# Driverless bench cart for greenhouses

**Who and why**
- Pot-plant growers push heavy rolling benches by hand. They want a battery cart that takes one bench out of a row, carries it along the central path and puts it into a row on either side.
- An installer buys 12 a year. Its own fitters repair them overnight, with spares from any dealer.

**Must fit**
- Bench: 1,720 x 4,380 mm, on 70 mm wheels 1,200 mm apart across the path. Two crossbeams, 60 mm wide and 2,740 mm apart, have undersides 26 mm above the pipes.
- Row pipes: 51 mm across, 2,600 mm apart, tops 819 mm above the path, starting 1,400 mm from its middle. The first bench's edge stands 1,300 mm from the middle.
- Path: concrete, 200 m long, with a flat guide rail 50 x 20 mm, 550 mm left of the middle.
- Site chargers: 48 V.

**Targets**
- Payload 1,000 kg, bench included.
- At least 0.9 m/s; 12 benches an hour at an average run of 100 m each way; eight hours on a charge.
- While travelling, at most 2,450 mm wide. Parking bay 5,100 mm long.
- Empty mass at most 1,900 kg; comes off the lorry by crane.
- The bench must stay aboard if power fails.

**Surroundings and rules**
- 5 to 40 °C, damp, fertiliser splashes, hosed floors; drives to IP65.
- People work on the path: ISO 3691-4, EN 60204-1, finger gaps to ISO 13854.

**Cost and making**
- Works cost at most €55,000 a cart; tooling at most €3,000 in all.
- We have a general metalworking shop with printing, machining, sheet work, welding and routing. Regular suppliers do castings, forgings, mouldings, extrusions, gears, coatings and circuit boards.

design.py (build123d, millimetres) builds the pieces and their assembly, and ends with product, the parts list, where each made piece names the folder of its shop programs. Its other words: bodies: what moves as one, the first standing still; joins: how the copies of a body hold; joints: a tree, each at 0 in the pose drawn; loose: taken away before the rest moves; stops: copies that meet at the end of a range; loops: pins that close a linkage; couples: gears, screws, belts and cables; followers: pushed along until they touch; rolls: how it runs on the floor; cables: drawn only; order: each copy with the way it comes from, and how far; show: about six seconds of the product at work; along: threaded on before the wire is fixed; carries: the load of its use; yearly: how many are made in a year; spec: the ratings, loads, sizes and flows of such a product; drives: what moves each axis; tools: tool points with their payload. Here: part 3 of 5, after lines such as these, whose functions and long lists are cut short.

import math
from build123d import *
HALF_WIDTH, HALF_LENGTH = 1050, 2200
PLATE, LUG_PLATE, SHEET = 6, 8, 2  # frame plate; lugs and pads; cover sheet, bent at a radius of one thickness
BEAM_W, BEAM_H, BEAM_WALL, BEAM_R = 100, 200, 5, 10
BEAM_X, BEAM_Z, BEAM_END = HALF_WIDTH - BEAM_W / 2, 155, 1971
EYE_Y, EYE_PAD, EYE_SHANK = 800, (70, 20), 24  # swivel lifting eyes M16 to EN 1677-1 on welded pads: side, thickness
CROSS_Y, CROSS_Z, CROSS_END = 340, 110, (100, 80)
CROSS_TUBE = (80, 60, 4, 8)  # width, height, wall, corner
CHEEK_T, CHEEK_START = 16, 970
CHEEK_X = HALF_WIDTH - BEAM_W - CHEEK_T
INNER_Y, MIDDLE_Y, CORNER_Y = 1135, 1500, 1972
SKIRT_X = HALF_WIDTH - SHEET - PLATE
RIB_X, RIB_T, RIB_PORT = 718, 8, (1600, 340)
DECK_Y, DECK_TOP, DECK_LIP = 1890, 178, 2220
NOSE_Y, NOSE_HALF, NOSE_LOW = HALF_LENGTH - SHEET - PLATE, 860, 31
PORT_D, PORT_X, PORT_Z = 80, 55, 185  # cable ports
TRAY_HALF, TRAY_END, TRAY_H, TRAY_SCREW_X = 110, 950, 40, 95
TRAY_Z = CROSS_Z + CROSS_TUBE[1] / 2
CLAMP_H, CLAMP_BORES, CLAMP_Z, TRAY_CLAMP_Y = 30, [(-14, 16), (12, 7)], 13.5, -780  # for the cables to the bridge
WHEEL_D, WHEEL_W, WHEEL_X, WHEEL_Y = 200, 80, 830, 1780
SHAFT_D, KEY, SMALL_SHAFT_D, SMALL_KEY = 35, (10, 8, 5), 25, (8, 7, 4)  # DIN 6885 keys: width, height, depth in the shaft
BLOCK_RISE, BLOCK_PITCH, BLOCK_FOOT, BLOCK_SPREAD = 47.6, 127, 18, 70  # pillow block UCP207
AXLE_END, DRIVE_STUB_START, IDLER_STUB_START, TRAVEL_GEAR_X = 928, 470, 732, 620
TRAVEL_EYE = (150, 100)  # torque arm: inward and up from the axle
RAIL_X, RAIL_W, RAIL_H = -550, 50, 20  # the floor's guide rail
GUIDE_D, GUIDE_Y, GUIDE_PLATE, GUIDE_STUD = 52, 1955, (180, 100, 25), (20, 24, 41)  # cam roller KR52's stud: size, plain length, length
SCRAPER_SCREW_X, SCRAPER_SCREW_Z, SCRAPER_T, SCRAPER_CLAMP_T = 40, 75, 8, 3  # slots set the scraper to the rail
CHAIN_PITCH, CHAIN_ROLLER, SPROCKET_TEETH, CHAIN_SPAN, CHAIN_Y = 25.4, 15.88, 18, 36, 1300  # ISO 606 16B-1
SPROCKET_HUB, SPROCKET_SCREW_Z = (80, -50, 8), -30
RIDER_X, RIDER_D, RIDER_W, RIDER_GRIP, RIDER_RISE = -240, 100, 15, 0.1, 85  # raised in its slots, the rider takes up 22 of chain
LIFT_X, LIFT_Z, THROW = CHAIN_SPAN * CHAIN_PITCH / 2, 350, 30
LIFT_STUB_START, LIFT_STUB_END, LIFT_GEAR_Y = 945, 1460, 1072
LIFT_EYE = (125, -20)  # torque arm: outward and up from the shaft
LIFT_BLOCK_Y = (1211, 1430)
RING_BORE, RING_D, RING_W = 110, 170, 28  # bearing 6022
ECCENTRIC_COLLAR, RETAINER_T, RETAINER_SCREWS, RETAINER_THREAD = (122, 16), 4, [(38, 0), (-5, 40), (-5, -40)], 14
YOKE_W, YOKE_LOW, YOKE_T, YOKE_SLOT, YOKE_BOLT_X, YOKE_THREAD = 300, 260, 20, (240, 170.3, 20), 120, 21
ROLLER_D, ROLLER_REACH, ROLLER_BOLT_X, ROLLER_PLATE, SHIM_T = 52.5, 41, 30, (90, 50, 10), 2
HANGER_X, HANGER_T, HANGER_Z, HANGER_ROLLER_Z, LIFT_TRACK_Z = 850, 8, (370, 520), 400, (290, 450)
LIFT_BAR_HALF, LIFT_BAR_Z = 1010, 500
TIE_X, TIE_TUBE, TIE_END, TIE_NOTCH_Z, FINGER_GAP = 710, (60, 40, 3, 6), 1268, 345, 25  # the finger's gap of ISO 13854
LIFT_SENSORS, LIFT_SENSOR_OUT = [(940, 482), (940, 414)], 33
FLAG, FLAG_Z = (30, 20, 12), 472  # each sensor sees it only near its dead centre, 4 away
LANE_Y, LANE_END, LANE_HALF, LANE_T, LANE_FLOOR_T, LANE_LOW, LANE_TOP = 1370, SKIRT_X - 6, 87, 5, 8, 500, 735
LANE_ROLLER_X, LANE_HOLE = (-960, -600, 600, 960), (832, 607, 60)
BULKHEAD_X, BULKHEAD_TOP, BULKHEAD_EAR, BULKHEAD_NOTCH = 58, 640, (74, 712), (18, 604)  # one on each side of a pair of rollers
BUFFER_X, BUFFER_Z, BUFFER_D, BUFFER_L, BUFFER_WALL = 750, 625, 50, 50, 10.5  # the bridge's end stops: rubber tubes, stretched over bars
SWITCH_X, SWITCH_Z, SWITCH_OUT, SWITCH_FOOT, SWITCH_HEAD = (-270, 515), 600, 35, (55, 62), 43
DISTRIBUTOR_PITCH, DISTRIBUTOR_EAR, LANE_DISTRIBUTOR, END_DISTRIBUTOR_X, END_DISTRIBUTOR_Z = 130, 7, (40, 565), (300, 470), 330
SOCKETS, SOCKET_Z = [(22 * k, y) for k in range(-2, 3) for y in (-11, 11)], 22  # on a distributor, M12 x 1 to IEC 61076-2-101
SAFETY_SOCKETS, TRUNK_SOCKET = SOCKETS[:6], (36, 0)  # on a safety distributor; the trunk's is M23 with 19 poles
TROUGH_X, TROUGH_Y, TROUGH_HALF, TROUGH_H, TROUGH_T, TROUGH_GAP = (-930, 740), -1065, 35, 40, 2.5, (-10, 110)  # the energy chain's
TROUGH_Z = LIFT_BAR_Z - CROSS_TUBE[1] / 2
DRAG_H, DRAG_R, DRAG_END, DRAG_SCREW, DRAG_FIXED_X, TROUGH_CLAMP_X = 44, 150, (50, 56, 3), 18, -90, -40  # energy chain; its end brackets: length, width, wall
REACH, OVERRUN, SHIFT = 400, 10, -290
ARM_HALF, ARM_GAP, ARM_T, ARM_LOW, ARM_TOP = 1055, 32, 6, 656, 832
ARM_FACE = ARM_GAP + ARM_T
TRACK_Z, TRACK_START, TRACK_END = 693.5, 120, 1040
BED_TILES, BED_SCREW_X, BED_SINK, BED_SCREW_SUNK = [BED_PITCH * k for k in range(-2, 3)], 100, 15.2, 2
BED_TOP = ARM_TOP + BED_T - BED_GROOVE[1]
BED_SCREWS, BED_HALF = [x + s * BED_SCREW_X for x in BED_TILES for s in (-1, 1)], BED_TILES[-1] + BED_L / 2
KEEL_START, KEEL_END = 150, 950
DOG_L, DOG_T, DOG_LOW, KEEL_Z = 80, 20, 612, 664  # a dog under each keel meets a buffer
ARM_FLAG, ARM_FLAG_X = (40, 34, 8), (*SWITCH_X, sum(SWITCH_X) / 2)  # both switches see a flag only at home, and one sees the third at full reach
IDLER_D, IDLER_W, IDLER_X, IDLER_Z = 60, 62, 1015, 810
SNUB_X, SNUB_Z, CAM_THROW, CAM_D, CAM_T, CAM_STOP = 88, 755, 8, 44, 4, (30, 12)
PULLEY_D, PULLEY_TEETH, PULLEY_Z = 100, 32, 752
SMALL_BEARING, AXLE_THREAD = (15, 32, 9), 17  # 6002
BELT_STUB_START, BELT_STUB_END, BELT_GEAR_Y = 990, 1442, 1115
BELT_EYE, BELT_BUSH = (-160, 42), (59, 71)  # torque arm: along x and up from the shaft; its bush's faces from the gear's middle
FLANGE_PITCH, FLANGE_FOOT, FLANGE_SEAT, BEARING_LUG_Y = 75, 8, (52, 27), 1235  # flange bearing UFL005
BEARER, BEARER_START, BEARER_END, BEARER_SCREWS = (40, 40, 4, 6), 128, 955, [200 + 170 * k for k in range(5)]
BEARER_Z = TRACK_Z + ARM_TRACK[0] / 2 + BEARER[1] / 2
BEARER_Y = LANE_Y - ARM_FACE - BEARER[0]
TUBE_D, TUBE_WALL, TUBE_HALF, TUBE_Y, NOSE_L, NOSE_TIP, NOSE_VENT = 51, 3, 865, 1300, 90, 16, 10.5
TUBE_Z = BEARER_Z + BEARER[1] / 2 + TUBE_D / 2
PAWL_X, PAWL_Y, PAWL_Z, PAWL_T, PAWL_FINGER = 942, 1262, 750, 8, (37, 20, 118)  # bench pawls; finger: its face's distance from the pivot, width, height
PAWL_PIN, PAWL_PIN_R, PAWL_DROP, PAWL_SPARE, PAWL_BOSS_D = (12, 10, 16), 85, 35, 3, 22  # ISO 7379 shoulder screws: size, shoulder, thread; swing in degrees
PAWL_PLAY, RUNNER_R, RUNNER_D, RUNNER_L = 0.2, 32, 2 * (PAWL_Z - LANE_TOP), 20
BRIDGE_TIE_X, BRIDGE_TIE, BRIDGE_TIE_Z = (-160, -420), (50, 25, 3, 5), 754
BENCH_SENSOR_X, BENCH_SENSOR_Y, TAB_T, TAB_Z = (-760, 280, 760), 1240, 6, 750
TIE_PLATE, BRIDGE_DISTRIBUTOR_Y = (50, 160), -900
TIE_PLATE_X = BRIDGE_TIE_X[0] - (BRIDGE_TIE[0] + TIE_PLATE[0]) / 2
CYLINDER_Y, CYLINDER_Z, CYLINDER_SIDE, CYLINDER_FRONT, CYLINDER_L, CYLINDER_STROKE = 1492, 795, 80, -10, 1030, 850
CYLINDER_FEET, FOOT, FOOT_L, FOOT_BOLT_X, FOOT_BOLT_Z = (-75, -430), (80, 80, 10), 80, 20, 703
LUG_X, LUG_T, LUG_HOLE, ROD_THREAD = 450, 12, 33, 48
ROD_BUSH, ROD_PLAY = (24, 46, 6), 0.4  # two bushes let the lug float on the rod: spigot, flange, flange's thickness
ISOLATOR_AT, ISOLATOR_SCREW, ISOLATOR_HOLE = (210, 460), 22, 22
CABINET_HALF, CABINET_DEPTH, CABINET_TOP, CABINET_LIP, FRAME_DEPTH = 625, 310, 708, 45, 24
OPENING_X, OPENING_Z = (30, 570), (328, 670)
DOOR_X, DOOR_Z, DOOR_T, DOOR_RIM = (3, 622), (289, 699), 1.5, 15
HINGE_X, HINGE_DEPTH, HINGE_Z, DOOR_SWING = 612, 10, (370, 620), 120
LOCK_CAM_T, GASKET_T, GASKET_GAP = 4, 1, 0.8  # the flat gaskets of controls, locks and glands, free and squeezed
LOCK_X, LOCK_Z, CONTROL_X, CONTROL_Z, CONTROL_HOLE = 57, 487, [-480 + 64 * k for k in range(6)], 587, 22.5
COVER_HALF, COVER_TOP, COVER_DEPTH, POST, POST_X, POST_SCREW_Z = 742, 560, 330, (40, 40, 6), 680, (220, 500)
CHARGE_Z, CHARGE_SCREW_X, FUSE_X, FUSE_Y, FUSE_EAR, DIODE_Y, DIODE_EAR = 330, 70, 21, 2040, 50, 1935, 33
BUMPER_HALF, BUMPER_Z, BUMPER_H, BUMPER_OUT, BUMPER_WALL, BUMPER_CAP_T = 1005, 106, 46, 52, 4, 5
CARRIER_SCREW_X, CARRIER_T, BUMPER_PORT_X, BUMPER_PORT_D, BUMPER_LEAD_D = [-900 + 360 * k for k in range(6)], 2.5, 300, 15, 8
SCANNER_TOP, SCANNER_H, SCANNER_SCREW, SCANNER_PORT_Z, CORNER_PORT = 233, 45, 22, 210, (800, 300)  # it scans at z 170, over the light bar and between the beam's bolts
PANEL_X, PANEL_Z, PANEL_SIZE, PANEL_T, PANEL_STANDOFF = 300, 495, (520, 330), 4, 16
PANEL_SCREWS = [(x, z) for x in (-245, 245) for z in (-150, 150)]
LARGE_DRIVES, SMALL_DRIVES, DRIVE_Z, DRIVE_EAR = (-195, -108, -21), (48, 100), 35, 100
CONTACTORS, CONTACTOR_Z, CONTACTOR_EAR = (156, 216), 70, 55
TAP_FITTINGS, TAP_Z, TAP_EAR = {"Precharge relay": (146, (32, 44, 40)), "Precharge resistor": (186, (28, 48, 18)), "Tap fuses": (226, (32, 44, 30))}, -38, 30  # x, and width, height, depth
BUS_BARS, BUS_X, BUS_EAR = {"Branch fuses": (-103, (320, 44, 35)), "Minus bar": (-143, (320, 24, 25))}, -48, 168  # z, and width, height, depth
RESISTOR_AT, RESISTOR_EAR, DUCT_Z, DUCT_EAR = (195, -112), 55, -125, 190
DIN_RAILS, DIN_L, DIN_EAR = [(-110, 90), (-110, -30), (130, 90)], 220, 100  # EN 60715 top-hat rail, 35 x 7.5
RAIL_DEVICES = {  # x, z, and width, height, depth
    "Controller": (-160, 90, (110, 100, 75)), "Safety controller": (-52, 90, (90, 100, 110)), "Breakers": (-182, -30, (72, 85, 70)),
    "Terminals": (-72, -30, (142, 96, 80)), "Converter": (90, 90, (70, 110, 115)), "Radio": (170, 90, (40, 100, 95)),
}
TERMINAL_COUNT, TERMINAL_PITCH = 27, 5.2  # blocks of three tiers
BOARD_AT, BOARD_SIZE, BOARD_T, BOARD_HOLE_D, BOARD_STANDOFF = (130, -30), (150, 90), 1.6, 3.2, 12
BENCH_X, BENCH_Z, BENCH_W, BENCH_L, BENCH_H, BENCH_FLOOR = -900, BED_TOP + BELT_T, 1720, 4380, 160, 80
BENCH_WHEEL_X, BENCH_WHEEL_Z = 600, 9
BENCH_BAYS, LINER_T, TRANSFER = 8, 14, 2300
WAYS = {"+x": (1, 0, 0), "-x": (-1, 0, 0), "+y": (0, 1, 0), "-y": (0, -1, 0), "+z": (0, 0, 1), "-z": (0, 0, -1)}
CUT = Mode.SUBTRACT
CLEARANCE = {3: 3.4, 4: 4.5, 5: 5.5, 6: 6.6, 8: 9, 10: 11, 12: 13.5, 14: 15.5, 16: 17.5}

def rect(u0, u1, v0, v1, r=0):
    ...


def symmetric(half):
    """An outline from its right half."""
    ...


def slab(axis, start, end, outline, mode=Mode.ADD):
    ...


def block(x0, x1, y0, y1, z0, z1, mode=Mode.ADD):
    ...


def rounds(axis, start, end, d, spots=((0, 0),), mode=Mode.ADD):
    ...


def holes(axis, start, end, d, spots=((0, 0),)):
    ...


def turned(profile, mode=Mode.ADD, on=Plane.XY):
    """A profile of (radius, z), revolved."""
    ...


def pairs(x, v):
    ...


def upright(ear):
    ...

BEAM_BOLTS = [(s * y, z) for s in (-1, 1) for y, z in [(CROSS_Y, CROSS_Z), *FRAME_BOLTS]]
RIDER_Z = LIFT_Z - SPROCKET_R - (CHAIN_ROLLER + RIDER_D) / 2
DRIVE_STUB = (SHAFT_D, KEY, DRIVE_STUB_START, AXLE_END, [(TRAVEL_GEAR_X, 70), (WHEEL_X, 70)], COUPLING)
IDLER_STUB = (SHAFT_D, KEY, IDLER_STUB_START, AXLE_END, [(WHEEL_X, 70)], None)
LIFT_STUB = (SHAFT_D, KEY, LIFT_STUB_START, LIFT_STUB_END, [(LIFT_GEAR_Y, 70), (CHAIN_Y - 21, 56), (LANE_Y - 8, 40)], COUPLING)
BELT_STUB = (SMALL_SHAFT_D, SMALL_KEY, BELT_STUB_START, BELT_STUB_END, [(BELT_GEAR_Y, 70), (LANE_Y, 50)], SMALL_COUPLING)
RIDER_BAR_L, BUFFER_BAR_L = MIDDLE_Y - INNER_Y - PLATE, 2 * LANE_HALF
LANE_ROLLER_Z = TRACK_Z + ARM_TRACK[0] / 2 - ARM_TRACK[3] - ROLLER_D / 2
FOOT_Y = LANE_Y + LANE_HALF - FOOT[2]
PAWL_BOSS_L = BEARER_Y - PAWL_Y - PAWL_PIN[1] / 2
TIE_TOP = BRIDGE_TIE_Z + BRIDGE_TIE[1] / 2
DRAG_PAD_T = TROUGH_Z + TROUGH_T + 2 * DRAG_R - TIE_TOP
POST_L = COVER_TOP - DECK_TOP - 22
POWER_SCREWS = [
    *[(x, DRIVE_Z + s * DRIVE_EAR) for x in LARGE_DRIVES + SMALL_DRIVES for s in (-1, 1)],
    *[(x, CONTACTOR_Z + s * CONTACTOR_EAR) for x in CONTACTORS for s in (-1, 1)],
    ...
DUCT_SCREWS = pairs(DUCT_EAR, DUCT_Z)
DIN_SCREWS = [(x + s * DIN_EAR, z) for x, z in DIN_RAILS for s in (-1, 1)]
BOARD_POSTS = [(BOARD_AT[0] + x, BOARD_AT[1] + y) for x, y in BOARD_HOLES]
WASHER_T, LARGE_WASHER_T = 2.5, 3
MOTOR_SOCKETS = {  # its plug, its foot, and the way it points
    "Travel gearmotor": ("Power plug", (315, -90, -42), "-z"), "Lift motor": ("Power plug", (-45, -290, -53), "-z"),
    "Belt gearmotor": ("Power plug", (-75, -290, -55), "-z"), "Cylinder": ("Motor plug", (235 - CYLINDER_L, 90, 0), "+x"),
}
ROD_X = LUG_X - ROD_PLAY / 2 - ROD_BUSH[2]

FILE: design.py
def make_fitting(w, h, depth, ears, screw=4):
    """A box on a base with two ears."""
    reach = [max(abs(ear[k]) for ear in ears) + 8 for k in (0, 1)]
    with BuildPart() as fitting:
        slab("z", 0, depth, rect(-w / 2, w / 2, -h / 2, h / 2, 3))
        slab("z", 0, 3, rect(-max(reach[0], w / 2), max(reach[0], w / 2), -max(reach[1], h / 2), max(reach[1], h / 2), 3))
        block(-w / 4, w / 4, -0.4 * h, -0.1 * h, depth, depth + 10)  # plugs
        block(-w / 4, w / 4, 0.1 * h, 0.3 * h, depth, depth + 6)
        holes("z", 0, 3, CLEARANCE[screw], ears)
    return fitting.part


def make_duct():
    with BuildPart() as duct:
        slab("x", -220, 220, symmetric([(20, 0), (20, 60), (18, 60), (18, 2)]))
        with Locations((0, 0, 40)):
            with GridLocations(40, 1, 11, 1):
                Box(16, 44, 40, mode=CUT)
        holes("z", 0, 2, CLEARANCE[4], pairs(DUCT_EAR, 0))
    return duct.part


def make_din_rail():
    with BuildPart() as rail:
        slab("x", -DIN_L / 2, DIN_L / 2, symmetric([(13.5, 0), (13.5, 6.5), (17.5, 6.5), (17.5, 7.5), (12.5, 7.5), (12.5, 1)]))
        holes("z", 0, 1, CLEARANCE[4], pairs(DIN_EAR, 0))
    return rail.part


RAIL_FOOT = [(17.5, 7.5), (17.5, 6.5), (16.7, 6.5), (18, 3)]


def make_rail_device(w, h, depth):
    with BuildPart() as device:
        slab("x", -w / 2, w / 2, symmetric([*RAIL_FOOT, (h / 2, 3), (h / 2, 0.7 * depth), (0.3 * h, 0.7 * depth), (0.3 * h, depth)]))
        count = int(w // 9)
        holes("z", 0.7 * depth - 5, 0.7 * depth, 4.5, [(9 * (k - (count - 1) / 2), s * 0.4 * h) for k in range(count) for s in (-1, 1)])  # terminals
    return device.part


def make_terminals():
    w, h, depth = RAIL_DEVICES["Terminals"][2]
    tiers = [(h * (0.4 - 0.15 * k), depth * (0.7 + 0.15 * k)) for k in range(3)]
    with BuildPart() as row:
        slab("x", -w / 2, w / 2, symmetric([*RAIL_FOOT, (h / 2, 3), (h / 2, tiers[0][1])]))
        for y, z in tiers[1:]:
            block(-w / 2, w / 2, -y - 7, y + 7, tiers[0][1], z)
        for y, z in tiers:
            holes("z", z - 5, z, 3.5, [(TERMINAL_PITCH * (k - TERMINAL_COUNT // 2), s * y) for k in range(TERMINAL_COUNT) for s in (-1, 1)])
    return row.part


def make_charge_contacts():
    with BuildPart() as pad:
        slab("z", 0, 16, rect(-85, 85, -40, 40, 8))
        for x in (-30, 30):
            block(x - 20, x + 20, -30, 30, 16, 20)
        rounds("z", -20, 0, 10, pairs(30, 0))
        holes("z", 0, 12, 6, pairs(CHARGE_SCREW_X, 0))
    return pad.part


def make_contact_strip():
    with BuildPart() as strip:
        slab("x", 10 - BUMPER_HALF, BUMPER_HALF - 10, [(-9, 0), (9, 0), (9, 8, 3), (-9, 8, 3)])
    return strip.part



BAY_L = (BENCH_L - 12) / BENCH_BAYS


def make_bench():
    x, y = BENCH_W / 2, BENCH_L / 2
    with BuildPart() as bench:
        for out, inside, low, high in ((0, 30, 0, 22), (12, 16, 22, BENCH_FLOOR - 12), (0, 30, BENCH_FLOOR - 12, BENCH_FLOOR), (0, 6, BENCH_FLOOR, BENCH_H)):
            with BuildSketch(Plane.XY.offset(low)):
                Rectangle(BENCH_W - 2 * out, BENCH_L - 2 * out)
                Rectangle(BENCH_W - 2 * inside, BENCH_L - 2 * inside, mode=CUT)
            extrude(amount=high - low)
        for k in range(1, BENCH_BAYS):
            middle = BAY_L * (k - BENCH_BAYS / 2)
            block(14 - x, x - 14, middle - 12, middle + 12, 40, BENCH_FLOOR)
        for s in (-1, 1):
            block(14 - x, x - 14, s * LANE_Y - 30, s * LANE_Y + 30, 0, BENCH_FLOOR)
            block(-12, 12, s * (y - 6 - BAY_L), s * (y - 14), 40, BENCH_FLOOR)
            wheels = pairs(BENCH_WHEEL_X, BENCH_WHEEL_Z)
            if s > 0:
                rounds("y", TUBE_Y - 15, TUBE_Y + 15, 70, wheels)
            else:  # these straddle the tube, and guide the bench
                for u, z in wheels:
                    turned([(0, -22), (43.5, -22), (31, 0), (43.5, 22), (0, 22)], on=Plane((u, -TUBE_Y, z), z_dir=(0, 1, 0)))
            rounds("y", s * TUBE_Y, s * LANE_Y, 16, wheels)
    return bench.part


def make_bench_liner():
    """An ebb and flow tray, with its channels."""
    x, y = BENCH_W / 2 - 6, BENCH_L / 2 - 6
    with BuildPart() as liner:
        block(-x, x, -y, y, 0, LINER_T)
        with Locations((0, 0, LINER_T)):
            with GridLocations(200, 1, 8, 1):
                Box(16, 2 * y - 80, LINER_T, mode=CUT)
    return liner.part


# Where each copy goes, on which body, how it is held and in which order it is fitted

places, bodies = {}, {"chassis": []}
joins, joints, stops, couples, followers, loops, order = [], [], [], [], [], [], []
TURNS = {"+z": Rot(0, 0, 0), "-z": Rot(180, 0, 0), "+x": Rot(0, 90, 0), "-x": Rot(0, -90, 0), "+y": Rot(-90, 0, 0), "-y": Rot(90, 0, 0)}
HALF_TURN, OVER = Rot(0, 0, 180), Rot(0, 180, 0)
SIDES = {-1: "left", 1: "right"}
END_NAMES = {-1: "front", 1: "rear"}
ENDS = {-1: HALF_TURN, 1: Location()}
FACES = {e: end * Pos(0, HALF_LENGTH, 0) * HALF_TURN for e, end in ENDS.items()}


def at(x, y, z, way="+z"):
    return Pos(x, y, z) * TURNS[way]


def toward(sign, axis):
    return "-+"[sign > 0] + axis


def axis_frame(origin, way, up="+z"):
    return Plane(origin, x_dir=WAYS[up], z_dir=WAYS[way]).location


def put(piece, *locations, body="chassis"):
    known = places.setdefault(piece, [])
    names = [f"{piece}-{len(known) + k + 1}" for k in range(len(locations))]
    known.extend(locations)
    bodies.setdefault(body, []).extend(names)
    return names


def place_of(name):
    piece, _, number = name.rpartition("-")
    return places[piece][int(number) - 1]


def heading(location, way="+z"):
    return [round(v, 6) + 0 for v in (location * Pos(WAYS[way])).position - location.position]


def join(how, firsts, seconds):
    joins.extend([a, b, how] for a in firsts for b in seconds)


def fit(names, way=None, travel=300, frame=Location()):
    return [{"put": names, "from": heading(frame, way), "travel": travel} if way else {"put": names}]


def fit_along(names, *moves, frame=Location()):
    return [{"put": names, "path": [[v * length for v in heading(frame, way)] for way, length in moves]}]


def insert(names, travel=40, way="+z", then=None):
    """Steps for copies that go in along their own axes; then is the rest of their way out."""
    ways = {}
    for name in names:
        ways.setdefault(tuple(heading(place_of(name), way)), []).append(name)
    if then:
        return [{"put": some, "path": [[travel * v for v in along], list(then)]} for along, some in ways.items()]
    return [{"put": some, "from": list(along), "travel": travel} for along, some in ways.items()]


def screws(piece, *locations, body="chassis", travel=None, then=None):
    return insert(put(piece, *locations, body=body), travel or int(piece.rpartition("x")[2]) + 5, then=then)


def group(name, steps):
    return [{"group": name, "steps": steps}]


def hinge(name, on, location, **more):
    joints.append({"name": name, "type": "hinge", "on": on, "moves": name, "at": list(location.position), "axis": [abs(v) for v in heading(location)], **more})


def set_screw(piece, frame, d, z, body, side=-1):
    length = int(piece.rpartition("x")[2])
    return screws(piece, frame * at(side * (d / 2 + length), 0, z, toward(side, "x")), body=body)


def key_in(stub, frame, size, seat, body):
    d, key, seats = size[0], size[1], size[4]
    middle, length = seats[seat]
    names = put(f"Key {key[0]}x{key[1]}x{length}", frame * Pos(d / 2 - key[2], 0, middle), body=body)
    join("press", names, stub)
    return fit(names, "+x", 20, frame)


def cross_pins(frames, d, length, parts, body):
    pins = put(f"Spring pin {d}x{length}", *[frame * TURNS["+x"] for frame in frames], body=body)
    for pin, some in zip(pins, parts):
        join("press", [pin], some)
    return insert(pins, length + 5)


def couple_on(link, frame, piece, size, body):
    """A sleeve and a stub, pinned to the link's end."""
    start, (d, length, pin) = size[2], size[5]
    sleeve = put("Coupling" if size[0] == SHAFT_D else "Small coupling", frame * Pos(0, 0, start), body=body)
    stub = put(piece, frame * Pos(0, 0, start), body=body)
    pins = cross_pins([frame * Pos(0, 0, start + s * length / 4) for s in (-1, 1)], pin, d, [sleeve + link, sleeve + stub], body)
    return sleeve, stub, pins


def pillow_block(frame, body, slide):
    """Steps that thread it on its shaft, and the places of its two bolts."""
    unit = put("Pillow block", frame) + put("Pillow block ring", frame, body=body)
    steps = [{"put": unit, "from": slide, "travel": 320}] + set_screw("Set screw M6x6", frame, SHAFT_D, 20.5, body, 1)
    return steps, [frame * at(BLOCK_FOOT - BLOCK_RISE, s * BLOCK_PITCH / 2, 0, "+x") for s in (-1, 1)]


def combined_roller(base, name, wall, shimmed):
    """Screwed to a wall from behind."""
    place = base * Pos(0, 0, SHIM_T * shimmed)
    hinge(name, "lift", place)
    steps = fit(put("Roller shim", place, body="lift"), "+z", 30, place) if shimmed else []
    steps += fit(put("Roller stud", place, body="lift") + put("Combined roller", place, body=name), "+z", 50, place)
    return steps + screws("Bolt M10x20" if shimmed else "Bolt M10x16", *[base * at(x, y, -wall, "-z") for x, y in pairs(ROLLER_BOLT_X, 0)], body="lift")


def swivel_eye(seat, name):
    hinge(name, "chassis", seat)
    return insert(put("Eye screw", seat) + put("Lifting eye", seat, body=name))


def flange_bearing(seat, travel):
    steps = fit(put("Flange bearing", seat, body="bridge") + put("Flange bearing ring", seat, body="belt shaft"), "+z", travel, seat)
    return steps + screws("Cap screw M8x16", *[seat * Pos(0, s * FLANGE_PITCH / 2, FLANGE_FOOT) for s in SIDES], body="bridge")


def torque_bolt(piece, head, grip):
    """Through a torque arm's bush and a wall."""
    return screws(piece, head) + insert(put("Lock nut M16", head * at(0, 0, -grip, "-z")), 30)


def cable_clamp(location, wall, body="chassis"):
    steps = insert(put("Cable clamp", location, body=body)) + screws("Cap screw M6x40", location * Pos(0, 0, CLAMP_H), body=body)
    return steps + insert(put("Lock nut M6", location * at(0, 0, -wall, "-z"), body=body), 20)


def drag_end(location, screw, body):
    """An end bracket of the energy chain."""
    return insert(put("Energy chain end", location, body=body)) + screws(screw, *[location * Pos(x, y, DRAG_END[2]) for x, y in upright(DRAG_SCREW)], body=body)


def ringed_bar(name, bar, ring):
    join("press", bar, ring)
    return group(name, fit(bar) + insert(ring, 220))


def grommet(piece, place, wall):
    names = put(piece, place)
    join("snap", names, [wall])
    return insert(names, 20)


def sensors(piece, locations, out, wall, body="chassis"):
    """Each stands out from its wall, and is clamped to it between two nuts."""
    steps = insert(put(piece, *locations, body=body), out + wall + 5, "-z")
    steps += insert(put("Sensor nut", *[place * Pos(0, 0, -out - wall - 5) for place in locations], body=body), 85 - out, "-z")
    return steps + insert(put("Sensor nut", *[place * Pos(0, 0, -out) for place in locations], body=body), out + 5)


def distributor(location, used, body="chassis", safety=False):
    steps = insert(put("Safety distributor" if safety else "Distributor", location, body=body), 50)
    steps += screws("Cap screw M5x12", *[location * Pos(x, y, DISTRIBUTOR_EAR) for x, y in pairs(DISTRIBUTOR_PITCH / 2, 0)], body=body)
    plugs = [("Sensor plug" if k in used else "Socket cap", spot) for k, spot in enumerate(SAFETY_SOCKETS if safety else SOCKETS)] + [("Trunk plug", TRUNK_SOCKET)] * safety
    return steps + insert([name for piece, spot in plugs for name in put(piece, location * Pos(*spot, SOCKET_Z), body=body)], 20)


def motor_plug(motor, location, body="chassis"):
    plug, foot, way = MOTOR_SOCKETS[motor]
    return insert(put(plug, location * at(*foot, way), body=body), 20)


def tube_plugs(piece, tubes, frames, body):
    plugs = put(piece, *frames, body=body)
    for plug, tube in zip(plugs, tubes):
        join("press", [plug], [tube])
    return insert(plugs, 20)

def weld_end_frame(e):
    end = ENDS[e]
    inner = put("Drive wall" if e > 0 else "Inner wall", end * Pos(0, INNER_Y, 0))
    middle = put("Middle wall", end * Pos(0, MIDDLE_Y, 0))
    deck = put("Deck", end * Pos(0, 0, DECK_TOP))
    deck_rib = put("Deck rib", end * Pos(0, DECK_Y, 0))
    nose = put("Nose plate", end * Pos(0, NOSE_Y, 0))
    guide = put("Guide plate", end * Pos(e * RAIL_X, DECK_Y + RIB_T, NOSE_LOW))
    ribs = put("Rib", *[end * Pos(x, 0, 0) for x in (-RIB_X - RIB_T, RIB_X)])
    plates = put("Wheel plate", *[end * Pos(s * WHEEL_X, WHEEL_Y, WHEEL_D / 2 + BLOCK_RISE) for s in SIDES])
    cheeks = put("Cheek", *[end * Pos(x, 0, 0) for x in (-CHEEK_X - CHEEK_T, CHEEK_X)])
    corners = put("Corner wall", *[end * Pos(0, CORNER_Y + PLATE / 2, 0) * turn for turn in (HALF_TURN, Location())])
    skirts = put("Skirt", *[end * Pos(x, 0, 0) for x in (-SKIRT_X - PLATE, SKIRT_X)])
    near = put("Bearing shelf", *[end * Pos(s * LIFT_X, INNER_Y + PLATE, LIFT_Z - BLOCK_RISE) for s in SIDES])
    far = put("Bearing shelf", *[end * Pos(s * LIFT_X, MIDDLE_Y, LIFT_Z - BLOCK_RISE) * HALF_TURN for s in SIDES])
    saddles = put("Saddle", *[end * Pos(s * LIFT_X, 0, 0) for s in SIDES])
    tracks = put("Lift track", *[end * axis_frame((s * HANGER_X, INNER_Y + PLATE, sum(LIFT_TRACK_Z) / 2), "+y") for s in SIDES])
    for firsts, seconds in ((middle, ribs + plates + cheeks + skirts + far + saddles), (inner, cheeks + skirts + near + saddles + tracks), (ribs, deck + deck_rib + nose), (deck, deck_rib + nose), (guide, deck_rib)):
        join("weld", firsts, seconds)
    for rib, plate, cheek, corner, skirt in zip(ribs, plates, cheeks, corners, skirts):
        join("weld", [corner], [rib, plate, cheek, skirt])
        join("weld", [plate], [rib, cheek])
    for saddle, *shelves in zip(saddles, near, far):
        join("weld", [saddle], shelves)
    steps = fit(middle)
    for names, way in ((far, "-y"), (saddles, "-y"), (ribs, "+y"), (plates, "+y"), (cheeks, "-z"), (inner, "-y"), (near + tracks, "+z"), (corners, "+y"), (skirts, "+z"), (deck_rib, "+z"), (guide, "-z"), (nose, "+y"), (deck, "+z")):
        steps += fit(names, way, 900, end)
    if e > 0:
        posts = put("Cover post", *[FACES[e] * axis_frame((s * POST_X - POST[0] / 2 - 2, SHEET, DECK_TOP + POST_L / 2), "+y") for s in SIDES])
        tab = put("Row tab", Pos(SKIRT_X, 0, 0))
        join("weld", posts, deck)
        join("weld", tab, corners[1:])
        steps += fit(posts, "+z") + fit(tab, "+y")
    else:
        seat = put("Isolator plate", FACES[e] * Pos(SKIRT_X, *ISOLATOR_AT))
        join("weld", seat, corners[:1] + skirts[:1])
        steps += fit(seat, "+z")
    return group(f"{END_NAMES[e]} frame", steps)


def build_chassis():
    steps = weld_end_frame(-1) + weld_end_frame(1)
    for s, side in SIDES.items():
        beam = put("Side beam", Pos(s * BEAM_X, 0, BEAM_Z))
        sleeves = put("Beam sleeve", *[at(s * BEAM_X, y, z, "+x") for y, z in BEAM_BOLTS])
        seats = [Pos(s * BEAM_X, e * EYE_Y, BEAM_Z + BEAM_H / 2) for e in ENDS]
        pads = put("Eye pad", *seats)
        eyes = [step for seat, name in zip(seats, END_NAMES.values()) for step in swivel_eye(seat * Pos(0, 0, EYE_PAD[1]), f"{name} {side} eye")]
        join("weld", beam, sleeves + pads)
        steps += group(f"{side} beam", fit(beam) + insert(sleeves, 110) + insert(pads) + eyes)
    for e, name in END_NAMES.items():
        member = put("Cross member", Pos(0, e * CROSS_Y, CROSS_Z))
        plates = put("Cross end", *[Pos(0, e * CROSS_Y, CROSS_Z) * turn * Pos(CHEEK_X, 0, 0) for turn in ENDS.values()])
        join("weld", member, plates)
        steps += group(f"{name} cross member", fit(member) + insert(plates, 50, "+x"))
    bolts = {s: screws("Bolt M16x120", *[at(s * HALF_WIDTH, y, z, toward(s, "x")) for y, z in BEAM_BOLTS]) for s in SIDES}
    steps += fit(["@left beam"])
    for name in END_NAMES.values():
        steps += fit([f"@{name} frame"], "+x", 400) + fit([f"@{name} cross member"], "+x", 400)
    steps += bolts[-1] + fit(["@right beam"], "+x") + bolts[1]
    steps += fit(put("Cable tray", Pos(0, 0, TRAY_Z)), "+z", 500)
    steps += screws("Button screw M4x8", *[Pos(x, y, TRAY_Z + SHEET) for e in ENDS for x, y in pairs(TRAY_SCREW_X, e * CROSS_Y)])
    steps += cable_clamp(Pos(0, TRAY_CLAMP_Y, TRAY_Z + SHEET), SHEET)
    for k, (e, end) in enumerate(ENDS.items()):
        for n, s in enumerate(SIDES):
            for wall, y in (("Drive wall-1" if e > 0 else "Inner wall-1", INNER_Y), (f"Middle wall-{k + 1}", MIDDLE_Y)):
                steps += grommet("Wall grommet", end * at(s * PORT_X, y, PORT_Z, "+y"), wall)
            steps += grommet("Rib grommet", end * at(s * (RIB_X + RIB_T), *RIB_PORT, toward(-s, "x")), f"Rib-{2 * k + n + 1}")
            steps += grommet("Light grommet", end * at(s * CORNER_PORT[0], CORNER_Y, CORNER_PORT[1], "+y"), f"Corner wall-{2 * k + n + 1}")
        steps += grommet("Rib grommet", end * at(BUMPER_PORT_X, DECK_Y, BUMPER_Z, "+y"), f"Deck rib-{k + 1}")
        safe, plain = (end * at(x, MIDDLE_Y + PLATE, END_DISTRIBUTOR_Z, "+y") for x in END_DISTRIBUTOR_X)
        steps += distributor(safe, range(5), safety=True) + (distributor(plain, (0, 5, 7, 8, 9)) if e > 0 else [])
    return steps


def wheel_on(stub, size, e, s, body):
    """A keyed wheel between two pillow blocks."""
    origin, out = (0, e * WHEEL_Y, WHEEL_D / 2), toward(s, "x")
    frame, slide = axis_frame(origin, out), list(WAYS[out])
    inner, inner_bolts = pillow_block(axis_frame(origin, out, "-z") * at(0, 0, WHEEL_X - BLOCK_SPREAD, "-z"), body, slide)
    outer, outer_bolts = pillow_block(axis_frame(origin, out, "-z") * at(0, 0, WHEEL_X + BLOCK_SPREAD), body, slide)
    hub, sleeve, tyre = (put(piece, frame * Pos(0, 0, WHEEL_X), body=body) for piece in ("Wheel hub", "Tyre band", "Tyre"))
    join("press", hub, sleeve)
    wheel = f"{END_NAMES[e]} {SIDES[s]} tyred hub"
    return group(wheel, fit(hub) + fit(sleeve + tyre, out, 120)), inner + key_in(stub, frame, size, -1, body) + fit(["@" + wheel], out, 200) + outer, inner_bolts + outer_bolts


def build_travel():
    body, origin = "front axle", (0, -WHEEL_Y, WHEEL_D / 2)
    hinge(body, "chassis", axis_frame(origin, "+x"))
    link = put("Axle link", axis_frame(origin, "+x"), body=body)
    steps, axle, bolts = [], fit(link), []
    for s in SIDES:
        out = toward(s, "x")
        frame = axis_frame(origin, out)
        sleeve, stub, pins = couple_on(link, frame, "Drive stub", DRIVE_STUB, body)
        axle += fit(sleeve, out, 120) + fit(stub, out, 120) + pins
        if s > 0:
            seat = frame * Pos(0, 0, TRAVEL_GEAR_X)
            axle += key_in(stub, frame, DRIVE_STUB, 0, body) + fit(put("Travel gearmotor", seat) + put("Travel output", seat, body=body), out, 420)
            axle += set_screw("Set screw M8x10", seat, SHAFT_D, -74, body) + motor_plug("Travel gearmotor", seat)
            stay = torque_bolt("Bolt M16x65", seat * at(TRAVEL_EYE[1], -TRAVEL_EYE[0], 65, "-z"), RIB_X + RIB_T - TRAVEL_GEAR_X - 65)
        wheel, more, more_bolts = wheel_on(stub, DRIVE_STUB, -1, s, body)
        steps, axle, bolts = steps + wheel, axle + more, bolts + more_bolts
    steps += group("driven axle", axle) + fit(["@driven axle"], "-z", 620) + screws("Flange bolt M14x35", *bolts) + stay
    for s, side in SIDES.items():
        body, frame = f"{side} rear wheel", axis_frame((0, WHEEL_Y, WHEEL_D / 2), toward(s, "x"))
        hinge(body, "chassis", frame * Pos(0, 0, WHEEL_X))
        stub = put("Idler stub", frame * Pos(0, 0, IDLER_STUB_START), body=body)
        wheel, more, bolts = wheel_on(stub, IDLER_STUB, 1, s, body)
        steps += wheel + group(f"{side} wheel set", fit(stub) + more) + fit([f"@{side} wheel set"], "-z", 220) + screws("Flange bolt M14x35", *bolts)
    for e, end in ENDS.items():
        for s, side in SIDES.items():
            name, place = f"{END_NAMES[e]} {side} guide", Pos(RAIL_X + s * (RAIL_W + GUIDE_D + 1) / 2, e * GUIDE_Y, NOSE_LOW)
            hinge(name, "chassis", place)
            steps += fit(put("Guide stud", place) + put("Guide roller", place, body=name), "-z", 50)
            steps += fit_along(put("Thin nut M20x1.5", place * Pos(0, 0, GUIDE_PLATE[2])), ("+z", 20), ("+y", 100), ("-z", 70), frame=end)
        steps += fit(put("Scraper", end * Pos(e * RAIL_X, NOSE_Y, 0)), "-z", 120)
        steps += fit(put("Scraper clamp", end * Pos(e * RAIL_X, NOSE_Y - SCRAPER_T, SCRAPER_SCREW_Z)), "-z", 120)
        steps += screws("Cap screw M5x16", *[end * at(e * RAIL_X + x, NOSE_Y - SCRAPER_T - SCRAPER_CLAMP_T, z, "-y") for x, z in pairs(SCRAPER_SCREW_X, SCRAPER_SCREW_Z)])
    return steps


def build_lift_shaft(s):
    body, origin = f"{SIDES[s]} lift shaft", (s * LIFT_X, 0, LIFT_Z)
    hinge(body, "chassis", axis_frame(origin, "+y"))
    link = put("Lift link", axis_frame(origin, "+y"), body=body)
    before, steps, bolts, after = [], fit(link), [], []
    for e, end in END_NAMES.items():
        out, name = toward(e, "y"), f"{end} {SIDES[s]} ring"
        frame = axis_frame(origin, out)
        sleeve, stub, pins = couple_on(link, frame, "Lift stub", LIFT_STUB, body)
        steps += fit(sleeve, out, 120) + fit(stub, out, 120) + pins
        if e > 0 and s > 0:
            seat = frame * Pos(0, 0, LIFT_GEAR_Y)
            steps += key_in(stub, frame, LIFT_STUB, 0, body) + fit(put("Lift gearbox", seat) + put("Lift motor", seat) + put("Lift output", seat, body=body), out, 480)
            steps += set_screw("Set screw M8x10", seat, SHAFT_D, -56, body) + motor_plug("Lift motor", seat)
            after += torque_bolt("Bolt M16x50", seat * at(LIFT_EYE[1], LIFT_EYE[0], INNER_Y - LIFT_GEAR_Y - 20, "-z"), 20 + PLATE)
        near, near_bolts = pillow_block(frame * at(0, 0, LIFT_BLOCK_Y[0], "-z"), body, list(WAYS[out]))
        far, far_bolts = pillow_block(frame * at(0, 0, LIFT_BLOCK_Y[1]), body, list(WAYS[out]))
        steps += near
        if e > 0:
            steps += key_in(stub, frame, LIFT_STUB, 1, body) + fit(put("Sprocket", frame * Pos(0, 0, CHAIN_Y), body=body), out, 220)
            steps += set_screw("Set screw M8x20", frame, SHAFT_D, CHAIN_Y + SPROCKET_SCREW_Z, body)
        seat = frame * Pos(THROW, 0, LANE_Y - RING_W / 2)
        eccentric = put("Eccentric", seat * Pos(0, 0, -ECCENTRIC_COLLAR[1]), body=body)
        inner, retainer = put("Eccentric inner ring", seat, body=body), put("Ring retainer", seat * Pos(0, 0, RING_W), body=body)
        join("press", eccentric, inner)
        loops.append({"between": ["lift", name], "type": "slot", "at": list(seat.position), "axis": [0, 1, 0], "along": [1, 0, 0]})
        hinge(name, body, seat)
        making = fit(eccentric) + fit(inner + put("Eccentric outer ring", seat, body=name), out, 50) + fit(retainer, out, 20)
        making += screws("Cap screw M6x16", *[seat * Pos(x, y, RING_W + RETAINER_T) for x, y in RETAINER_SCREWS], body=body)
        before += group(f"{name} and eccentric", making)
        steps += key_in(stub, frame, LIFT_STUB, 2, body) + fit([f"@{name} and eccentric"], out, 150)
        steps += set_screw("Set screw M8x12", frame, SHAFT_D, LANE_Y - RING_W / 2 - ECCENTRIC_COLLAR[1] / 2, body)
        steps += fit(put("Yoke", at(s * LIFT_X, e * LANE_Y, LIFT_Z + THROW, "-y"), body="lift"), out, 120) + far
        bolts += near_bolts + far_bolts
    return before + group(f"{SIDES[s]} eccentric shaft", steps) + fit([f"@{SIDES[s]} eccentric shaft"], "+z", 400) + screws("Flange bolt M14x35", *bolts) + after


def build_chain():
    middle = Pos(RIDER_X, INNER_Y + PLATE + RIDER_BAR_L / 2, RIDER_Z)
    bar, rider = put("Rider bar", middle * TURNS["+y"]), put("Chain rider", at(RIDER_X, CHAIN_Y, RIDER_Z, "+y"))
    faces = [middle * at(0, s * (RIDER_BAR_L / 2 + PLATE), 0, toward(s, "y")) for s in SIDES]
    steps = ringed_bar("chain tensioner", bar, rider) + fit(["@chain tensioner"], "+z", 400)
    steps += insert(put("Washer M12", *faces)) + screws("Bolt M12x25", *[face * Pos(0, 0, WASHER_T) for face in faces])
    return steps + [{"put": put("Chain", Pos(0, CHAIN_Y, LIFT_Z)), "in_place": "wound"}]  # laid on open and closed with its connecting link


def build_lift_frame():
    lift = {"body": "lift"}
    ties = put("Lift tie", *[Pos(s * TIE_X, 0, LIFT_BAR_Z - (CROSS_TUBE[1] + TIE_TUBE[1]) / 2) for s in SIDES], **lift)
    bar_y = LANE_Y - LANE_HALF - LANE_T - CROSS_TUBE[0] / 2
    hanger_y = bar_y - CROSS_TUBE[0] / 2 - HANGER_T
    welding, fitting, after = fit(ties), [], []
    for e, end in ENDS.items():
        face, out = e * LANE_Y - LANE_HALF - LANE_T, toward(e, "y")
        bar = put("Lift bar", Pos(0, e * bar_y, LIFT_BAR_Z), **lift)
        hangers = put("Hanger", *[end * Pos(s * HANGER_X, hanger_y, 0) for s in SIDES], **lift)
        floor = put("Lane floor", Pos(0, e * LANE_Y, LANE_LOW), **lift)
        window = put("Window wall", Pos(0, face, 0), **lift)
        plain = put("Lane wall", Pos(0, e * LANE_Y + LANE_HALF, 0), **lift)
        ledges = put("Ledge", *[at(x, face, SWITCH_Z, "-z") for x in SWITCH_X], **lift)
        bulkheads = put("Bulkhead", *[Pos(x + s * BULKHEAD_X, e * LANE_Y, 0) for x in LANE_ROLLER_X for s in SIDES], **lift)
        inner, outer = (window, plain) if e > 0 else (plain, window)
        for firsts, seconds in ((bar, ties + hangers + inner), (floor, window + plain), (window, ledges), (bulkheads, floor + window + plain)):
            join("weld", firsts, seconds)
        welding += fit(bar, "+z") + fit(hangers, toward(-e, "y")) + fit(inner, out) + fit(floor, out) + fit(bulkheads, out) + fit(outer, out) + fit(ledges, "-y")
        if e > 0:
            flag = put("Lift flag", Pos(LIFT_SENSORS[0][0], hanger_y + HANGER_T, FLAG_Z), **lift)
            join("weld", flag, bar)
            welding += fit(flag, "-y")
        fitting += tube_plugs("Bar plug", 2 * bar, [axis_frame((s * LIFT_BAR_HALF, e * bar_y, LIFT_BAR_Z), toward(s, "x"), "+y") for s in SIDES], "lift")
        fitting += tube_plugs("Tie plug", ties, [place_of(tie) * at(0, e * TIE_END, 0, out) for tie in ties], "lift")
        for s, side in SIDES.items():
            place = end * at(e * s * HANGER_X, hanger_y, HANGER_ROLLER_Z, "-y")
            fitting += combined_roller(place, f"{END_NAMES[e]} {side} lift roller", HANGER_T, True)
        for s in SIDES:
            for k, x in enumerate(LANE_ROLLER_X):
                place = at(x, e * LANE_Y + s * LANE_HALF, LANE_ROLLER_Z, toward(-s, "y"))
                fitting += combined_roller(place, f"{END_NAMES[e]} {'outer' if s == e else 'inner'} lane roller {k + 1}", LANE_T, e < 0)
        after += distributor(at(LANE_DISTRIBUTOR[0], face, LANE_DISTRIBUTOR[1], "-y"), (1, 9), "lift")
        spots = [Pos(x, face, SWITCH_Z) * HALF_TURN for x in SWITCH_X]
        boxes, conduit = put("Switch box", *spots, **lift), put("Conduit", at(sum(SWITCH_X) / 2, face - SWITCH_OUT, SWITCH_Z + 25, "+x"), **lift)
        after += fit(boxes[1:], "-y", 100) + fit_along(conduit, ("-x", 25), ("+z", 200)) + fit_along(boxes[:1], ("-x", 25), ("-y", 60), ("+z", 200))
        after += screws("Cap screw M6x12", *[place * Pos(x, y, 5) for place in spots for x, y in pairs(*SWITCH_FOOT)], **lift)
    trough, seat = put("Trough", Pos(0, TROUGH_Y, TROUGH_Z), **lift), Pos(0, TROUGH_Y, TROUGH_Z + TROUGH_T)
    join("weld", trough, ties)
    welding += fit(trough, "+z")
    fitting += cable_clamp(seat * Pos(TROUGH_CLAMP_X, 0, 0) * Rot(0, 0, -90), TROUGH_T, "lift") + drag_end(seat * Pos(DRAG_FIXED_X, 0, 0), "Button screw M5x12", "lift")
    fitting += insert(put("Lock nut M5", *[seat * at(DRAG_FIXED_X, y, -TROUGH_T, "-z") for _, y in upright(DRAG_SCREW)], **lift), 20)
    bolts = screws("Bolt M12x25", *[Pos(s * LIFT_X + x, y, LANE_LOW + LANE_FLOOR_T) for s in SIDES for e in ENDS for x, y in pairs(YOKE_BOLT_X, e * LANE_Y)], **lift)
    return group("lift frame", welding + fitting) + fit(["@lift frame"], "+z", 200) + bolts + after


def build_arm(e, stub):
    """One belt arm, complete with its rollers, drive pulley, stub and belt."""
    lane, name, bridge, turning = Pos(SHIFT, 0, 0) * ENDS[e] * Pos(0, LANE_Y, 0), END_NAMES[e], {"body": "bridge"}, "belt shaft"
    outer, inner = put("Outer arm plate", lane, **bridge), put("Inner arm plate", lane * HALF_TURN, **bridge)
    bar = put("Bed bar", lane * Pos(0, 0, ARM_TOP), **bridge)
    keels = put("Keel", *[lane * Pos(s * (KEEL_START + KEEL_END) / 2, 0, KEEL_Z + ARM_T / 2) for s in SIDES], **bridge)
    dogs = put("Dog", *[lane * turn * Pos(BUFFER_X - BUFFER_D / 2 - REACH - OVERRUN, 0, 0) for turn in ENDS.values()], **bridge)
    flags = put("Arm flag", *[Pos(SHIFT + x, e * LANE_Y - ARM_GAP, ARM_LOW) for x in ARM_FLAG_X], **bridge)
    tracks = {s: put("Arm track", *[lane * at(k * (TRACK_START + TRACK_END) / 2, s * ARM_FACE, TRACK_Z, toward(s, "y")) * ENDS[k] for k in SIDES], **bridge) for s in SIDES}
    lug = put("Rod lug", at(SHIFT + LUG_X, e * CYLINDER_Y, CYLINDER_Z, toward(e, "z")), **bridge)
    pad = put("Bearing pad", lane * Pos(0, ARM_FACE, PULLEY_Z), **bridge)
    stop_z = SNUB_Z - (CAM_D + CAM_STOP[1]) / 2
    rests = {s: put("Cam stop", *[lane * at(k * (SNUB_X + CAM_THROW / 2), s * ARM_FACE, stop_z, toward(s, "y")) for k in SIDES], **bridge) for s in SIDES}
    for firsts, seconds in ((outer + inner, bar + keels), (outer, tracks[1] + rests[1] + lug + pad), (inner, tracks[-1] + rests[-1]), (inner if e > 0 else outer, flags), (keels[:1], dogs[:1]), (keels[1:], dogs[1:])):
        join("weld", firsts, seconds)
    steps = fit(outer)
    for names, way in ((bar + keels, "-y"), (inner, "-y"), (tracks[-1] + rests[-1], "-y"), (tracks[1] + rests[1] + lug + pad, "+y"), (dogs + flags, "-z")):
        steps += fit(names, way, 100, lane)
    steps += insert(put("Slide bed", *[lane * Pos(x, 0, ARM_TOP) for x in BED_TILES], **bridge))
    steps += screws("Countersunk screw M5x20", *[lane * Pos(x, 0, BED_TOP - BED_SCREW_SUNK) for x in BED_SCREWS], **bridge)
    frame, out = axis_frame((SHIFT, 0, PULLEY_Z), toward(e, "y")), toward(e, "y")
    pulley, belt = put("Drive pulley", frame * Pos(0, 0, LANE_Y), body=turning), put("Belt", lane, **bridge)
    before, seat = [], IDLER_W / 2 - SMALL_BEARING[2]
    for s, side in SIDES.items():
        for kind, x, z, way in (("idler", IDLER_X, IDLER_Z, toward(s, "x")), ("snub", SNUB_X, SNUB_Z, "-z")):
            body, place = f"{name} {side} {kind}", at(SHIFT + s * x, e * LANE_Y, z, "+y")
            hinge(body, "bridge", place)
            roller, axle = put("Belt roller", place, body=body), put("Roller axle", place, **bridge)
            couples.append({"follows": body, "drive": turning, "between": roller + pulley, "belt": belt[0], **({"crossed": True} if kind == "snub" else {})})
            making = fit(roller)
            for turn in (Location(), OVER):
                spot = place * turn * Pos(0, 0, seat)
                outer_ring, inner_ring = put("Roller outer ring", spot, body=body), put("Roller inner ring", spot, **bridge)
                join("press", outer_ring, roller)
                join("press", inner_ring, axle)
                making += fit(outer_ring + inner_ring, "+z", 20, spot) + (fit(axle, "-z", 70, spot) if len(making) == 1 else [])
            before += group(f"{body} roller", making)
            faces = [axis_frame((SHIFT + s * x, e * LANE_Y + k * ARM_FACE, z), toward(k, "y"), toward(s, "x")) for k in SIDES]
            steps += fit([f"@{body} roller"], way, 140) + (insert(put("Tension cam", *faces, **bridge)) if kind == "snub" else [])
            steps += screws("Button screw M8x20", *[face * Pos(0, 0, CAM_T * (kind == "snub")) for face in faces], **bridge)
    before += group(f"{name} keyed stub", fit(stub) + key_in(stub, frame, BELT_STUB, 1, turning))
    steps += fit(pulley, "-z", 160) + fit([f"@{name} keyed stub"], out, 460) + set_screw("Set screw M10x30", frame, SMALL_SHAFT_D, LANE_Y, turning)
    seat = frame * Pos(0, 0, LANE_Y + ARM_FACE + LUG_PLATE)
    steps += flange_bearing(seat, 50) + set_screw("Set screw M6x6", seat, SMALL_SHAFT_D, 21, turning, 1)
    steps += [{"put": belt, "in_place": "wound"}]  # drawn through open, then welded endless on the arm
    bolts = set_screw("Set screw M6x6", frame * at(0, 0, BEARING_LUG_Y, "-z"), SMALL_SHAFT_D, 21, turning, 1)
    bolts += screws("Cap screw M6x10", *[lane * at(x, -ARM_FACE - BEARER[2], z, "-y") for u in BEARER_SCREWS for x, z in pairs(u, BEARER_Z)], travel=60, **bridge)
    return before + group(f"{name} arm", steps), fit([f"@{name} arm"], out, 450) + bolts


def build_pawl(e, s, bearer):
    """Its two bosses, which are welded to the bearer, and the steps that fit it."""
    name, inward, dropped = f"{END_NAMES[e]} {SIDES[s]} pawl", toward(-e, "y"), PAWL_DROP * (s < 0)
    seats = [at(SHIFT + s * x, e * BEARER_Y, PAWL_Z, inward) for x in (PAWL_X, PAWL_X - PAWL_PIN_R)]
    place = Pos(SHIFT + s * PAWL_X, e * PAWL_Y, PAWL_Z) * ENDS[s] * Rot(0, -dropped, 0)
    side = place * at(-RUNNER_R, e * s * PAWL_T / 2, 0, toward(e * s, "y"))
    bosses, pawl, runner = put("Pawl boss", *seats, body="bridge"), put("Pawl", place, body=name), put("Pawl runner", side, body=f"{name} runner")
    pins = put("Shoulder screw", *[seat * Pos(0, 0, PAWL_BOSS_L) for seat in seats], body="bridge")
    join("weld", bosses, [bearer])
    swing = sorted([s * (dropped - PAWL_DROP), s * (dropped + PAWL_SPARE)])
    hinge(name, "bridge", place * TURNS["+y"], range=swing)
    hinge(f"{name} runner", name, side)
    stops.extend({"joint": name, "at": angle, "between": pawl + pins[1:]} for angle in swing)
    followers.append({"joint": name, "between": [*runner, "Window wall-2" if e > 0 else "Lane wall-1"], "toward": -s})
    making = fit(pawl) + insert(runner) + insert(put("Runner screw", side, body=name))
    return bosses, group(f"{name} and runner", making) + fit([f"@{name} and runner"], inward, 60) + insert(pins)


def build_buffers():
    """Each goes in through the round hole in the lane's wall once the bridge is in."""
    steps = []
    for e, end in END_NAMES.items():
        for s, side in SIDES.items():
            name, middle = f"{end} {side} buffer", Pos(s * BUFFER_X, e * LANE_Y, BUFFER_Z)
            bar, buffer = (put(piece, middle * TURNS["+y"], body="lift") for piece in ("Buffer bar", "Buffer"))
            steps += ringed_bar(name, bar, buffer) + [{"put": [f"@{name}"], "path": [[s * (LANE_HOLE[0] - BUFFER_X), 0, LANE_HOLE[1] - BUFFER_Z], [0, -190, 0]]}]
            faces = [middle * at(0, k * (LANE_HALF + LANE_T), 0, toward(k, "y")) for k in SIDES]
            steps += insert(put("Large washer M12", *faces, body="lift"), 10) + screws("Bolt M12x25", *[face * Pos(0, 0, LARGE_WASHER_T) for face in faces], body="lift")
            if e > 0:
                stops.append({"joint": "bridge", "at": s * (REACH + OVERRUN) - SHIFT, "between": [buffer[0].replace("Buffer", "Dog"), *buffer]})
    return steps


def build_bridge():
    bridge, turning = {"body": "bridge"}, "belt shaft"
    frames = {e: axis_frame((SHIFT, 0, PULLEY_Z), toward(e, "y")) for e in ENDS}
    hinge(turning, "bridge", frames[1])
    ties = put("Bridge tie", *[Pos(SHIFT + x, 0, BRIDGE_TIE_Z) for x in BRIDGE_TIE_X], **bridge)
    lug = put("Torque lug", Pos(SHIFT + BELT_EYE[0], BELT_GEAR_Y + BELT_BUSH[1], PULLEY_Z + BELT_EYE[1]), **bridge)
    lugs = lug + put("Bearing lug", *[Pos(SHIFT, y, PULLEY_Z) for y in (-BEARING_LUG_Y - LUG_PLATE, BEARING_LUG_Y)], **bridge)
    plate = put("Tie plate", Pos(SHIFT + TIE_PLATE_X, BRIDGE_DISTRIBUTOR_Y, TAB_Z), **bridge)
    pad = put("Drag pad", Pos(SHIFT + BRIDGE_TIE_X[1], TROUGH_Y, TIE_TOP), **bridge)
    join("weld", lugs + plate, ties[:1])
    join("weld", pad, ties[1:])
    steps, all_bearers, pawls = fit(ties) + fit(lugs, "+x", 60) + fit(plate, "-x", 50) + insert(pad), [], []
    for e in ENDS:
        lane, out = Pos(SHIFT, 0, 0) * ENDS[e], toward(e, "y")
        bearers = put("Bearer", *[lane * Pos(0, BEARER_Y + BEARER[0] / 2, BEARER_Z) * turn for turn in (Location(), OVER)][::-e], **bridge)
        tube = put("Carrying tube", lane * at(0, TUBE_Y, TUBE_Z, "+x"), **bridge)
        noses = put("Tube nose", *[lane * at(s * TUBE_HALF, TUBE_Y, TUBE_Z, toward(s, "x")) for s in SIDES], **bridge)
        all_bearers += bearers
        join("weld", bearers[:1], ties)
        join("weld", tube, bearers + noses)
        steps += fit(bearers[:1], out, 100) + fit(tube, "+z", 100) + insert(noses, 40) + fit(bearers[1:], "-z", 100)
        for s, bearer in zip(SIDES, bearers):
            bosses, more = build_pawl(e, s, bearer)
            steps, pawls = steps + insert(bosses), pawls + more
        if e < 0:
            tabs = put("Sensor tab", *[Pos(SHIFT + x, -BENCH_SENSOR_Y, TAB_Z) for x in BENCH_SENSOR_X], **bridge)
            for tab, x in zip(tabs, BENCH_SENSOR_X):
                join("weld", [tab], [bearers[x > 0]])
            steps += fit(tabs, "+y", 100)
    for x, way in ((BEARER_START, "-x"), (BEARER_END, "+x")):
        steps += tube_plugs("Bearer plug", all_bearers, [place_of(bearer) * at(x, 0, 0, way) for bearer in all_bearers], "bridge")
    for frame in frames.values():
        steps += flange_bearing(frame * at(0, 0, BEARING_LUG_Y, "-z"), 30)
    link = put("Belt link", frames[1], body=turning)
    shafts = {e: couple_on(link, frames[e], "Belt stub", BELT_STUB, turning) for e in ENDS}
    arms = {e: build_arm(e, shafts[e][1]) for e in ENDS}
    seat = frames[1] * Pos(0, 0, BELT_GEAR_Y)
    steps += arms[1][1] + key_in(shafts[1][1], frames[1], BELT_STUB, 0, turning)
    steps += fit(put("Belt gearmotor", seat, **bridge) + put("Belt output", seat, body=turning), "-y", 220)
    steps += screws("Bolt M10x20", seat * at(*BELT_EYE[::-1], BELT_BUSH[0], "-z"), **bridge) + set_screw("Set screw M8x8", seat, SMALL_SHAFT_D, -68, turning) + motor_plug("Belt gearmotor", seat, "bridge")
    steps += fit(shafts[1][0], "-y", 100) + fit(link, "-y", 60) + shafts[1][2] + fit(shafts[-1][0], "-y", 60) + arms[-1][1] + shafts[-1][2]
    steps += sensors("Photocell", [Pos(SHIFT + x, -BENCH_SENSOR_Y, TAB_Z + 35) for x in BENCH_SENSOR_X], 35 - TAB_T, TAB_T, "bridge")
    steps += distributor(place_of(plate[0]) * Rot(0, 0, 90) * TURNS["-z"], (0, 1, 3, 9), "bridge") + drag_end(place_of(pad[0]) * Pos(0, 0, DRAG_PAD_T), "Button screw M5x8", "bridge")
    steps = arms[-1][0] + arms[1][0] + group("bridge", steps) + fit(["@bridge"], "+x", 2450) + build_buffers() + pawls
    for e, name in END_NAMES.items():
        turn, under = TURNS[toward(e, "z")], CYLINDER_Z - CYLINDER_SIDE / 2
        unit = put("Cylinder", Pos(CYLINDER_FRONT, e * CYLINDER_Y, CYLINDER_Z) * turn, body="lift") + put("Cylinder rod", Pos(SHIFT + ROD_X, e * CYLINDER_Y, CYLINDER_Z), **bridge)
        middle = Pos(SHIFT + LUG_X + LUG_T / 2, e * CYLINDER_Y, CYLINDER_Z)
        bushes = put("Rod bush", middle * TURNS["-x"], middle * TURNS["+x"], **bridge)
        spots = [Pos(x, 0, 0) * ENDS[e] * Pos(0, FOOT_Y, under) * OVER for x in CYLINDER_FEET]
        making = fit(unit) + fit(bushes[:1], "+x", 60) + motor_plug("Cylinder", place_of(unit[0]), "lift") + fit(put("Cylinder foot", *spots, body="lift"), "-z", 50)
        making += screws("Cap screw M8x20", *[spot * Pos(x, y, FOOT[2]) for spot in spots for x, y in pairs(FOOT_BOLT_X, CYLINDER_Y - FOOT_Y)], body="lift")
        steps += group(f"{name} cylinder", making) + fit_along([f"@{name} cylinder"], ("-x", ROD_THREAD + 4), ("+z", 200))
        steps += screws("Bolt M10x16", *[spot * at(x, FOOT[2] + LANE_T, z, "+y") for spot in spots for x, z in pairs(FOOT_BOLT_X, under - FOOT_BOLT_Z)], body="lift")
        steps += insert(bushes[1:], 50) + insert(put("Lock nut M16", middle * at((LUG_T + ROD_PLAY) / 2 + ROD_BUSH[2], 0, 0, "+x"), **bridge))
    return steps


def panel_device(piece, place, wall, body="chassis"):
    steps = insert(put("Panel gasket", place, body=body)) + insert(put(piece, place * Pos(0, 0, GASKET_GAP), body=body), 60)
    return steps + insert(put("Panel nut", place * at(0, 0, -wall, "-z"), body=body), 60)


def build_door(s):
    face, side, body = FACES[-1], SIDES[s], f"{SIDES[s]} door"
    door = put(f"{side.title()} door", face, body=body)
    knuckles = put(f"{side.title()} hinge knuckle", *[face * Pos(s * HINGE_X, HINGE_DEPTH, z) for z in HINGE_Z], body=body)
    seal = put("Door seal", face * Pos(s * sum(OPENING_X) / 2, 0, sum(OPENING_Z) / 2), body=body)
    join("weld", door, knuckles)
    join("glue", door, seal)
    seat = face * at(s * LOCK_X, 0, LOCK_Z, "-y")
    lock = seat * Pos(0, 0, GASKET_GAP)
    hinge(body, "chassis", face * Pos(s * HINGE_X, HINGE_DEPTH, HINGE_Z[0]), range=sorted([0, s * DOOR_SWING]), after={f"{side} lock": 90}, holds_by="hand")
    hinge(f"{side} lock", body, lock, range=[0, 90], holds_by=[f"Lock insert-{len(places.get('Lock', [])) + 1}", f"Lock-{len(places.get('Lock', [])) + 1}"])
    steps = fit(door) + fit(knuckles, "+y", 40) + fit(seal, "+y", 40) + insert(put("Panel gasket", seat, body=body))
    steps += fit(put("Lock", lock, body=body) + put("Lock insert", lock, body=f"{side} lock"), "-y", 50) + insert(put("Panel nut", seat * at(0, 0, -DOOR_T, "-z"), body=body))
    if s < 0:
        for piece, x in zip(("Key switch", "Lamp", "Push button", "Push button", "Push button", "Rotary switch"), CONTROL_X):
            steps += panel_device(piece, face * at(x, 0, CONTROL_Z, "-y"), DOOR_T, body)
    behind = face * at(s * LOCK_X, FRAME_DEPTH + SHEET, LOCK_Z, "+y")
    cam = insert(put("Lock cam", behind * (HALF_TURN if s > 0 else Location()), body=f"{side} lock"), 70, then=(0, 0, 300))
    cam += screws("Bolt M6x12", behind * Pos(0, 0, LOCK_CAM_T), body=f"{side} lock", travel=70, then=(0, 0, 300))
    return group(f"{side} door leaf", steps) + fit_along([f"@{side} door leaf"], ("+z", 26), ("-y", 120)) + cam

def build_mounting_plate(s):
    panel = FACES[-1] * Pos(s * PANEL_X, CABINET_DEPTH - PANEL_STANDOFF - PANEL_T, PANEL_Z)
    on = lambda x, z, out=0: panel * at(x, -out, z, "-y")
    plate = put("Power plate" if s < 0 else "Control plate", panel)
    steps = fit(plate)
    if s < 0:
        fittings = put("Large drive", *[on(x, DRIVE_Z) for x in LARGE_DRIVES]) + put("Small drive", *[on(x, DRIVE_Z) for x in SMALL_DRIVES])
        fittings += put("Contactor", *[on(x, CONTACTOR_Z) for x in CONTACTORS]) + put("Brake resistor", on(*RESISTOR_AT))
        fittings += [name for piece, (x, _) in TAP_FITTINGS.items() for name in put(piece, on(x, TAP_Z))]
        fittings += [name for piece, (z, _) in BUS_BARS.items() for name in put(piece, on(BUS_X, z))]
        steps += insert(fittings) + screws("Cap screw M4x8", *[on(x, z, 3) for x, z in POWER_SCREWS])
    else:
        posts = put("Standoff M3x12", *[on(x, z, -PANEL_T) for x, z in BOARD_POSTS])
        rails = put("Top-hat rail", *[on(x, z) for x, z in DIN_RAILS])
        join("press", plate, posts)
        steps += insert(posts, 20, "-z") + insert(rails) + screws("Button screw M4x8", *[on(x, z, 1) for x, z in DIN_SCREWS])
        for k, (piece, (x, z, _)) in enumerate(RAIL_DEVICES.items()):
            device = put(piece, on(x, z))
            join("snap", device, [rails[k // 2]])
            steps += insert(device)
        steps += insert(put("Driver board", on(*BOARD_AT, BOARD_STANDOFF - PANEL_T)))
        steps += screws("Cap screw M3x6", *[on(x, z, BOARD_STANDOFF - PANEL_T + BOARD_T) for x, z in BOARD_POSTS])
        steps += insert(put("Wiring duct", on(0, DUCT_Z))) + screws("Button screw M4x8", *[on(x, z, 2) for x, z in DUCT_SCREWS])
    name = f"{SIDES[s]} mounting plate"
    return group(name, steps) + fit([f"@{name}"], "-y", 400) + screws("Button screw M6x12", *[on(x, z) for x, z in PANEL_SCREWS])
